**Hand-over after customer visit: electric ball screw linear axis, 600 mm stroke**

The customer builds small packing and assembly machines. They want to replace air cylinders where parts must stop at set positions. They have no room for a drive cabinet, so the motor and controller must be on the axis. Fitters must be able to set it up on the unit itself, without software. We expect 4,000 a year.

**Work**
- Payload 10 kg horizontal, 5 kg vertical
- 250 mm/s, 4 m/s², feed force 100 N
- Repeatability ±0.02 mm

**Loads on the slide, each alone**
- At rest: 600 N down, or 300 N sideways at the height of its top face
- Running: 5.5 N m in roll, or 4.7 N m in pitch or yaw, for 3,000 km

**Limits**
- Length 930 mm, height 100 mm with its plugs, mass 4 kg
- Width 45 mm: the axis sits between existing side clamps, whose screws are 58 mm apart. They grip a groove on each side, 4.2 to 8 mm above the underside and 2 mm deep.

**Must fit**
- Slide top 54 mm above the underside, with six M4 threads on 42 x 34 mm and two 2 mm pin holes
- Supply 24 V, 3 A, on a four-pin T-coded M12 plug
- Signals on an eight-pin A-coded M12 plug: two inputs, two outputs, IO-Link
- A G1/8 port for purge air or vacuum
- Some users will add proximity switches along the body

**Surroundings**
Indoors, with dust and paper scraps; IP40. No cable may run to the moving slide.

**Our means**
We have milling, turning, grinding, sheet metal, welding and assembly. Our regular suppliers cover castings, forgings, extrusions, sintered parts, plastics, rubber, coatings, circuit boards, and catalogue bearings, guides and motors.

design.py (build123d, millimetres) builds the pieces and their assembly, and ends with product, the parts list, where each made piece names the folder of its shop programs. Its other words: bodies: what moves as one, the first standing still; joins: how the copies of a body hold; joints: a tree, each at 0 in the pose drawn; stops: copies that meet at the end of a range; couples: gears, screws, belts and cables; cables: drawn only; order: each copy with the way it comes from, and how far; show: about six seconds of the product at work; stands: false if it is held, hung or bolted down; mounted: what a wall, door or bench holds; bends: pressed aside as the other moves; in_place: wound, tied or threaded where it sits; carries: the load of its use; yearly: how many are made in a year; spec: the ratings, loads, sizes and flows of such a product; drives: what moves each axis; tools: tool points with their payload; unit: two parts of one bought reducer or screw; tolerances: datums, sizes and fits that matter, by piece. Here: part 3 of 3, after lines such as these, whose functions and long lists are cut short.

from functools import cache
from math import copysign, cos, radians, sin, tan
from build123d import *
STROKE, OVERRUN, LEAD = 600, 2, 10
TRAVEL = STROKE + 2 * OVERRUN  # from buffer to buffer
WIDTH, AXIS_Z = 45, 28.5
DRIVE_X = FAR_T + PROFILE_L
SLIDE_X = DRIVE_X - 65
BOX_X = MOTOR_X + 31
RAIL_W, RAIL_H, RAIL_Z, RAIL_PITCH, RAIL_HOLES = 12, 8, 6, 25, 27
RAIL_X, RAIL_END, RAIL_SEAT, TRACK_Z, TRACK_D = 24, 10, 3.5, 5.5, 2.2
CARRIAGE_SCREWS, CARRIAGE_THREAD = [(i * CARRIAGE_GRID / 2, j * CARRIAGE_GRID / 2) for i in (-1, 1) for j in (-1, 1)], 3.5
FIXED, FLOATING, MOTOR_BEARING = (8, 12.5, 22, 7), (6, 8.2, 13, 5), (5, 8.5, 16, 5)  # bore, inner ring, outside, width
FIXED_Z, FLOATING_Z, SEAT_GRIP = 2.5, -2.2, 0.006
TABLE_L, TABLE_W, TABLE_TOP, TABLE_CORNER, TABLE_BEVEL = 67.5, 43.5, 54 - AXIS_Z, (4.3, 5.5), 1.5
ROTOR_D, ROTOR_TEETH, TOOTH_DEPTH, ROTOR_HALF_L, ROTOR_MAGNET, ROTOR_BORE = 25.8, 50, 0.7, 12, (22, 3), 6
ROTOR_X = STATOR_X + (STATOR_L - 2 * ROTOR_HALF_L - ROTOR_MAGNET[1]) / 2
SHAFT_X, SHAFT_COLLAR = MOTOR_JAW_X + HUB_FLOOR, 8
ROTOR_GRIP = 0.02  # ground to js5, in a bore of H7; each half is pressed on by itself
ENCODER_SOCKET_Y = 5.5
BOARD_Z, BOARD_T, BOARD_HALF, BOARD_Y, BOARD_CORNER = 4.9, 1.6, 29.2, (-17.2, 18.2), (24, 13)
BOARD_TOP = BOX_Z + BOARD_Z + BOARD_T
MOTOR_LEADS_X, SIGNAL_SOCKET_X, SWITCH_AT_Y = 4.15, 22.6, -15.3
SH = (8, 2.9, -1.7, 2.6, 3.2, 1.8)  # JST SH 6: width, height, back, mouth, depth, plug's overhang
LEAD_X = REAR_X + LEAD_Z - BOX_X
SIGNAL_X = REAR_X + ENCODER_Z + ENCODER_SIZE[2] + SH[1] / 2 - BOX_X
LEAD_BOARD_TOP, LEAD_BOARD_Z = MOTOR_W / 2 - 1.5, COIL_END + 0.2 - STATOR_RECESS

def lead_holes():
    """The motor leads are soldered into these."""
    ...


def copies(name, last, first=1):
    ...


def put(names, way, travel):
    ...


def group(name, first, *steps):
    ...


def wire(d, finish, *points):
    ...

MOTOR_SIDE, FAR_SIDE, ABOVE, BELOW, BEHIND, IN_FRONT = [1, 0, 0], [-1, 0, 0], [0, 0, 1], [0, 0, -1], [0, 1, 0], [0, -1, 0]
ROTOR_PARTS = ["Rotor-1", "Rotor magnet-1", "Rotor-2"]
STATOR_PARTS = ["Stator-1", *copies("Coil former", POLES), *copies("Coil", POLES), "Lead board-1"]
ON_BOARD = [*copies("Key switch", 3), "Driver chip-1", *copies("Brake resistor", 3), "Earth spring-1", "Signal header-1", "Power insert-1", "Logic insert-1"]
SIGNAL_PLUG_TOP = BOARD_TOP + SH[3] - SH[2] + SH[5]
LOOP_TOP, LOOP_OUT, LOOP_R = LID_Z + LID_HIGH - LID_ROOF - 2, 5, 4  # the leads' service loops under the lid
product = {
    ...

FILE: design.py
    # The screws in metal, the lock nut and the retaining ring take medium threadlocker; it is no join here
    "joins": [
        *[[strip, "Profile-1", "glue"] for strip in copies("Magnet strip", 2)],
        *[[magnet, "Slide-1", "glue"] for magnet in copies("Switch magnet", 2)],
        ["Buffer-1", "Far cap-1", "glue"], ["Buffer-2", "Drive cap-1", "glue"], ["Locating pin-1", "Drive cap-1", "press"],
        ["Slide cover-1", "Slide-1", "snap"],
        *[[pin, "Profile-1", "press"] for pin in copies("Cap pin", 4)],
        ["Support bearing inner-1", "Ball screw-1", "press"],
        ["Coupling hub-1", "Ball screw-1", "clamp"], ["Coupling hub-2", "Motor shaft-1", "clamp"],
        *[["Spider-1", hub, "press"] for hub in copies("Coupling hub", 2)],
        *[[part, "Motor shaft-1", "press"] for part in (*copies("Rotor", 2), *copies("Motor bearing inner", 2))],
        ["Magnet holder-1", "Motor shaft-1", "glue"], ["Encoder magnet-1", "Magnet holder-1", "glue"],
        ["Encoder chip-1", "Encoder board-1", "solder"], ["Signal socket-1", "Encoder board-1", "solder"],
        *[[part, "Controller board-1", "solder"] for part in (*ON_BOARD, "Earth spring-2")],
        # The plugs hold by their friction locks and contacts, and come out by hand
        ["Signal plug-1", "Signal socket-1", "press"], ["Signal plug-2", "Signal header-1", "press"],
        ["Light pipe-1", "Controller frame-1", "press"], ["Thermal pad-1", "Driver chip-1", "glue"], ["Resistor pad-1", "Brake resistor-2", "glue"],
    ],
    "joints": [
        {"name": "travel", "type": "slide", "on": "frame", "moves": "slide", "at": [SLIDE_X, 0, RAIL_Z + TRACK_Z], "axis": [1, 0, 0], "range": [-TRAVEL, 0]},
        {"name": "spindle", "type": "hinge", "on": "frame", "moves": "spindle", "at": [DRIVE_X + FIXED_Z + FIXED[3], 0, AXIS_Z], "axis": [1, 0, 0]},
    ],
    "couples": [{"follows": "spindle", "drive": "travel", "ratio": -360 / LEAD, "between": ["Ball screw-1", "Ball nut-1"], "unit": True}],
    "stops": [{"joint": "travel", "at": -TRAVEL, "between": ["Slide-1", "Buffer-1"]}, {"joint": "travel", "at": 0, "between": ["Ball nut-1", "Buffer-2"]}],
    "bends": [["Cover strip-1", part] for part in ("Slide-1", "Sliding bar-1", "Deflector-1", "Deflector-2", "Slide cover-1")],
    # Peak: 0.255 N m at standstill with 3 A in both phases, through the 10 mm lead at 90 % gives 144 N; the thrust falls with speed
    "drives": [{"joint": "travel", "by": ["Stator-1", "Rotor-1"], "rated": 100, "peak": 144, "speed": 250, "brake": False}],
    "tools": [{"on": "Slide-1", "at": [SLIDE_X, 0, AXIS_Z + TABLE_TOP], "payload_kg": 10}],
    # Load rail: 24 V, 3 A, from the power plug through fuse, surge diode (48 V) and line filter to the driver; all on it bears 50 V or more.
    # Two bridges feed the two windings (3 A peak) by the four motor leads, which are soldered to the board.
    # Brake chopper: from 30.5 V down to 29.3 V a comparator puts 33 ohms across the load rail, 27 W, also while only the motor feeds it.
    # A stop frees 0.5 J, 5 kg going down 11 W, and the rated thrust overhauling 22 W for 2.4 s; the resistors' heat goes into the lid.
    # Logic rail: 24 V, 0.3 A, from the logic plug, clamped at 38 V, to both output stages (100 mA each) and the IO-Link transceiver, whose line has a pin of its own.
    # Either rail feeds the step-down converter through a diode of its own. Both inputs are of IEC 61131-2 type 3: they switch at 8 V and 2.3 mA.
    # 5 V, 0.6 A from that converter feeds comparator and regulator; its 3.3 V feed the microcontroller, keys, lamp and temperature sensor,
    # and the encoder by the six-way signal cable. There is no holding brake, fan or stop button: an outside safety relay cuts the load rail.
    # Functional earth: pin 4 of the power plug, by the two earth springs to the motor's body and to the lid with both plug shells.
    "cables": [
        *[wire(1.1, colour, ((BOX_X + LEAD_X, y, AXIS_Z + LEAD_BOARD_TOP), ABOVE), ((BOX_X + LEAD_X, y, BOARD_TOP - BOARD_T), ABOVE),
               ((BOX_X + LEAD_X + LOOP_OUT, y, LOOP_TOP - LOOP_R), ABOVE), ((BOX_X + LEAD_X + LOOP_OUT - LOOP_R, y, LOOP_TOP), FAR_SIDE),
               ((BOX_X + MOTOR_LEADS_X + LOOP_R, y, LOOP_TOP), FAR_SIDE), ((BOX_X + MOTOR_LEADS_X, y, LOOP_TOP - LOOP_R), BELOW),
               ((BOX_X + MOTOR_LEADS_X, y, BOARD_TOP), BELOW))
          for (_, y), colour in zip(lead_holes(), ("black plastic", "green plastic", "red plastic", "blue plastic"))],
        *[wire(0.7, "grey plastic", ((BOX_X + SIGNAL_X, k - 2.5, AXIS_Z + ENCODER_SOCKET_Y + SH[3] + SH[5]), ABOVE),
               ((BOX_X + SIGNAL_X, k - 2.5, LOOP_TOP - (SIGNAL_X - SIGNAL_SOCKET_X) / 2), ABOVE), ((BOX_X + (SIGNAL_X + SIGNAL_SOCKET_X) / 2, k - 2.5, LOOP_TOP), FAR_SIDE),
               ((BOX_X + SIGNAL_SOCKET_X, k - 2.5, LOOP_TOP - (SIGNAL_X - SIGNAL_SOCKET_X) / 2), BELOW), ((BOX_X + SIGNAL_SOCKET_X, k - 2.5, SIGNAL_PLUG_TOP), BELOW)) for k in range(6)],
    ],
    "order": [
        {"put": ["Profile-1"]},
        put(copies("Cap pin", 2), FAR_SIDE, 12), put(copies("Cap pin", 4, 3), MOTOR_SIDE, 12),
        # The rail is held against its datum edge, and the carriage against its shoulder, while their screws are tightened
        put("Rail-1", ABOVE, 45), put(copies("Rail screw", RAIL_HOLES), ABOVE, 50), put(copies("Magnet strip", 2), ABOVE, 10),
        group("drive end", "Drive cap-1", put("Buffer-2", FAR_SIDE, 12),
              *[put([f"Thrust bearing inner-{k}", f"Thrust bearing outer-{k}"], MOTOR_SIDE, 30) for k in (1, 2)],
              put("Retaining ring-1", MOTOR_SIDE, 15), put("Locating pin-1", MOTOR_SIDE, 20)),
        # Both ends of the screw are finished on the bench, where its flats take the lock nut's torque and the support bearing's push
        group("slide", "Slide-1", put("Switch magnet-1", IN_FRONT, 10), put("Switch magnet-2", BEHIND, 10),
              put(["Ball screw-1", "Ball nut-1"], MOTOR_SIDE, 720), put(copies("Nut screw", 4), MOTOR_SIDE, 60), put("Carriage-1", BELOW, 20),
              *[{"put": [screw], "path": [[0, 0, 8.5], [0, 2 * y, 0]]} for screw, (_, y) in zip(copies("Carriage screw", 4), CARRIAGE_SCREWS)],
              put("Sliding bar-1", ABOVE, 10), put("@drive end", MOTOR_SIDE, 50), put("Lock nut-1", MOTOR_SIDE, 25),
              put(["Support bearing inner-1", "Support bearing outer-1"], FAR_SIDE, 15)),
        put("@slide", MOTOR_SIDE, 730), put(copies("Cap screw", 8, 5), MOTOR_SIDE, 45),
        group("far end", "Far cap-1", put("Buffer-1", MOTOR_SIDE, 12), put("Port plug-1", FAR_SIDE, 12)),
        put("@far end", FAR_SIDE, 20), put(copies("Cap screw", 4), FAR_SIDE, 25),
        {"put": ["Cover strip-1"], "in_place": "threaded"},
        put("Deflector-1", FAR_SIDE, 8), put("Deflector-2", MOTOR_SIDE, 8),
        put("Strip clamp-1", MOTOR_SIDE, 10), put("Strip clamp-2", FAR_SIDE, 10), put(copies("Strip screw", 4), ABOVE, 10),
        put("Slide cover-1", ABOVE, 15),
        put("Coupling hub-1", MOTOR_SIDE, 15), put("Hub screw-1", ABOVE, 25), put("Spider-1", MOTOR_SIDE, 12),
        group("rotor", "Motor shaft-1", *[put(part, MOTOR_SIDE, 50) for part in ROTOR_PARTS],
              put(["Motor bearing inner-1", "Motor bearing outer-1"], FAR_SIDE, 25), put(["Motor bearing inner-2", "Motor bearing outer-2"], MOTOR_SIDE, 15)),
        group("encoder", "Encoder board-1", put("Encoder chip-1", FAR_SIDE, 5), put("Signal socket-1", MOTOR_SIDE, 5), put("Signal plug-1", ABOVE, 8)),
        group("board", "Controller board-1", put("Earth spring-2", BELOW, 10), put(ON_BOARD, ABOVE, 10)),
        group("frame", "Controller frame-1", put("Keypad-1", BEHIND, 8), put("Light pipe-1", BEHIND, 8)),
        group("motor", "Front shield-1", put("@rotor", MOTOR_SIDE, 35), put(STATOR_PARTS, MOTOR_SIDE, 55), put("Wave washer-1", MOTOR_SIDE, 10),
              put("Rear shield-1", MOTOR_SIDE, 25), put(copies("Tie screw", 4), MOTOR_SIDE, 65),
              put("Magnet holder-1", MOTOR_SIDE, 20), put("Encoder magnet-1", MOTOR_SIDE, 20),
              put("@encoder", MOTOR_SIDE, 15), put(copies("Encoder screw", 2), MOTOR_SIDE, 15),
              put("Rear cover-1", MOTOR_SIDE, 10), put(copies("Rear cover screw", 4), MOTOR_SIDE, 12),
              put("@frame", ABOVE, 10), put(copies("Frame screw", 4), ABOVE, 25), put("@board", ABOVE, 20), put(copies("Board screw", 4), ABOVE, 20),
              put("Signal plug-2", ABOVE, 6), put(["Thermal pad-1", "Resistor pad-1"], ABOVE, 15),
              put("Gasket-1", ABOVE, 30), put("Lid-1", ABOVE, 35), put(copies("Plug shell", 2), ABOVE, 22), put(copies("Lid screw", 4), ABOVE, 25),
              put("Coupling hub-2", FAR_SIDE, 15), put("Hub screw-2", BEHIND, 25),
              put("Coupling housing-1", FAR_SIDE, 30), put(copies("Motor screw", 4), FAR_SIDE, 55)),
        # The hubs are clocked by their screws, one up and one to the back; the slide on its buffer and the rotor's detent keep them so
        put("@motor", MOTOR_SIDE, 40),
        *[put(screw, way, 12) for screw, way in zip(copies("Housing set screw", 4), (BEHIND, ABOVE, IN_FRONT, BELOW))],
    ],
    "show": [{"move": {"travel": -STROKE}, "seconds": 2.6}, {"move": {"travel": -250}, "seconds": 1.6}, {"move": {"travel": -350}, "seconds": 0.6}, {"move": {"travel": 0}, "seconds": 1.6}],
    "tolerances": {"Motor shaft": {"features": [{"at": [(ROTOR_BORE + ROTOR_GRIP) / 2, 0, ROTOR_X + ROTOR_HALF_L - SHAFT_X], "size": "js5"}]}},
    "carries": [{"on": ["Slide-1"], "newtons": 600}],
    "stands": False,
    "mounted": ["Profile-1"],
    "spec": {
        "size": [844, 45, 86.5],
        "grams": 3523,
        "volts": 24, "watts": 72, "ip": 40,
        # Each alone: 600 N down, 300 N sideways, and in running 5.5 N m of roll and 4.7 N m of pitch or yaw (4,200 km or more).
        # At the table's top the side force rolls the carriage with 12.8 N m: a load at rest, which it bears 2.6 times.
        "loads": [{"on": "Slide-1", "newtons": 300, "way": [0, 1, 0], "at": [SLIDE_X, 0, AXIS_Z + TABLE_TOP]}, {"joint": "travel", "newtons": 100}],
        "mates": [["Front shield-1", "NEMA 17"], ["Far cap-1", "G1/8"]],
    },
}
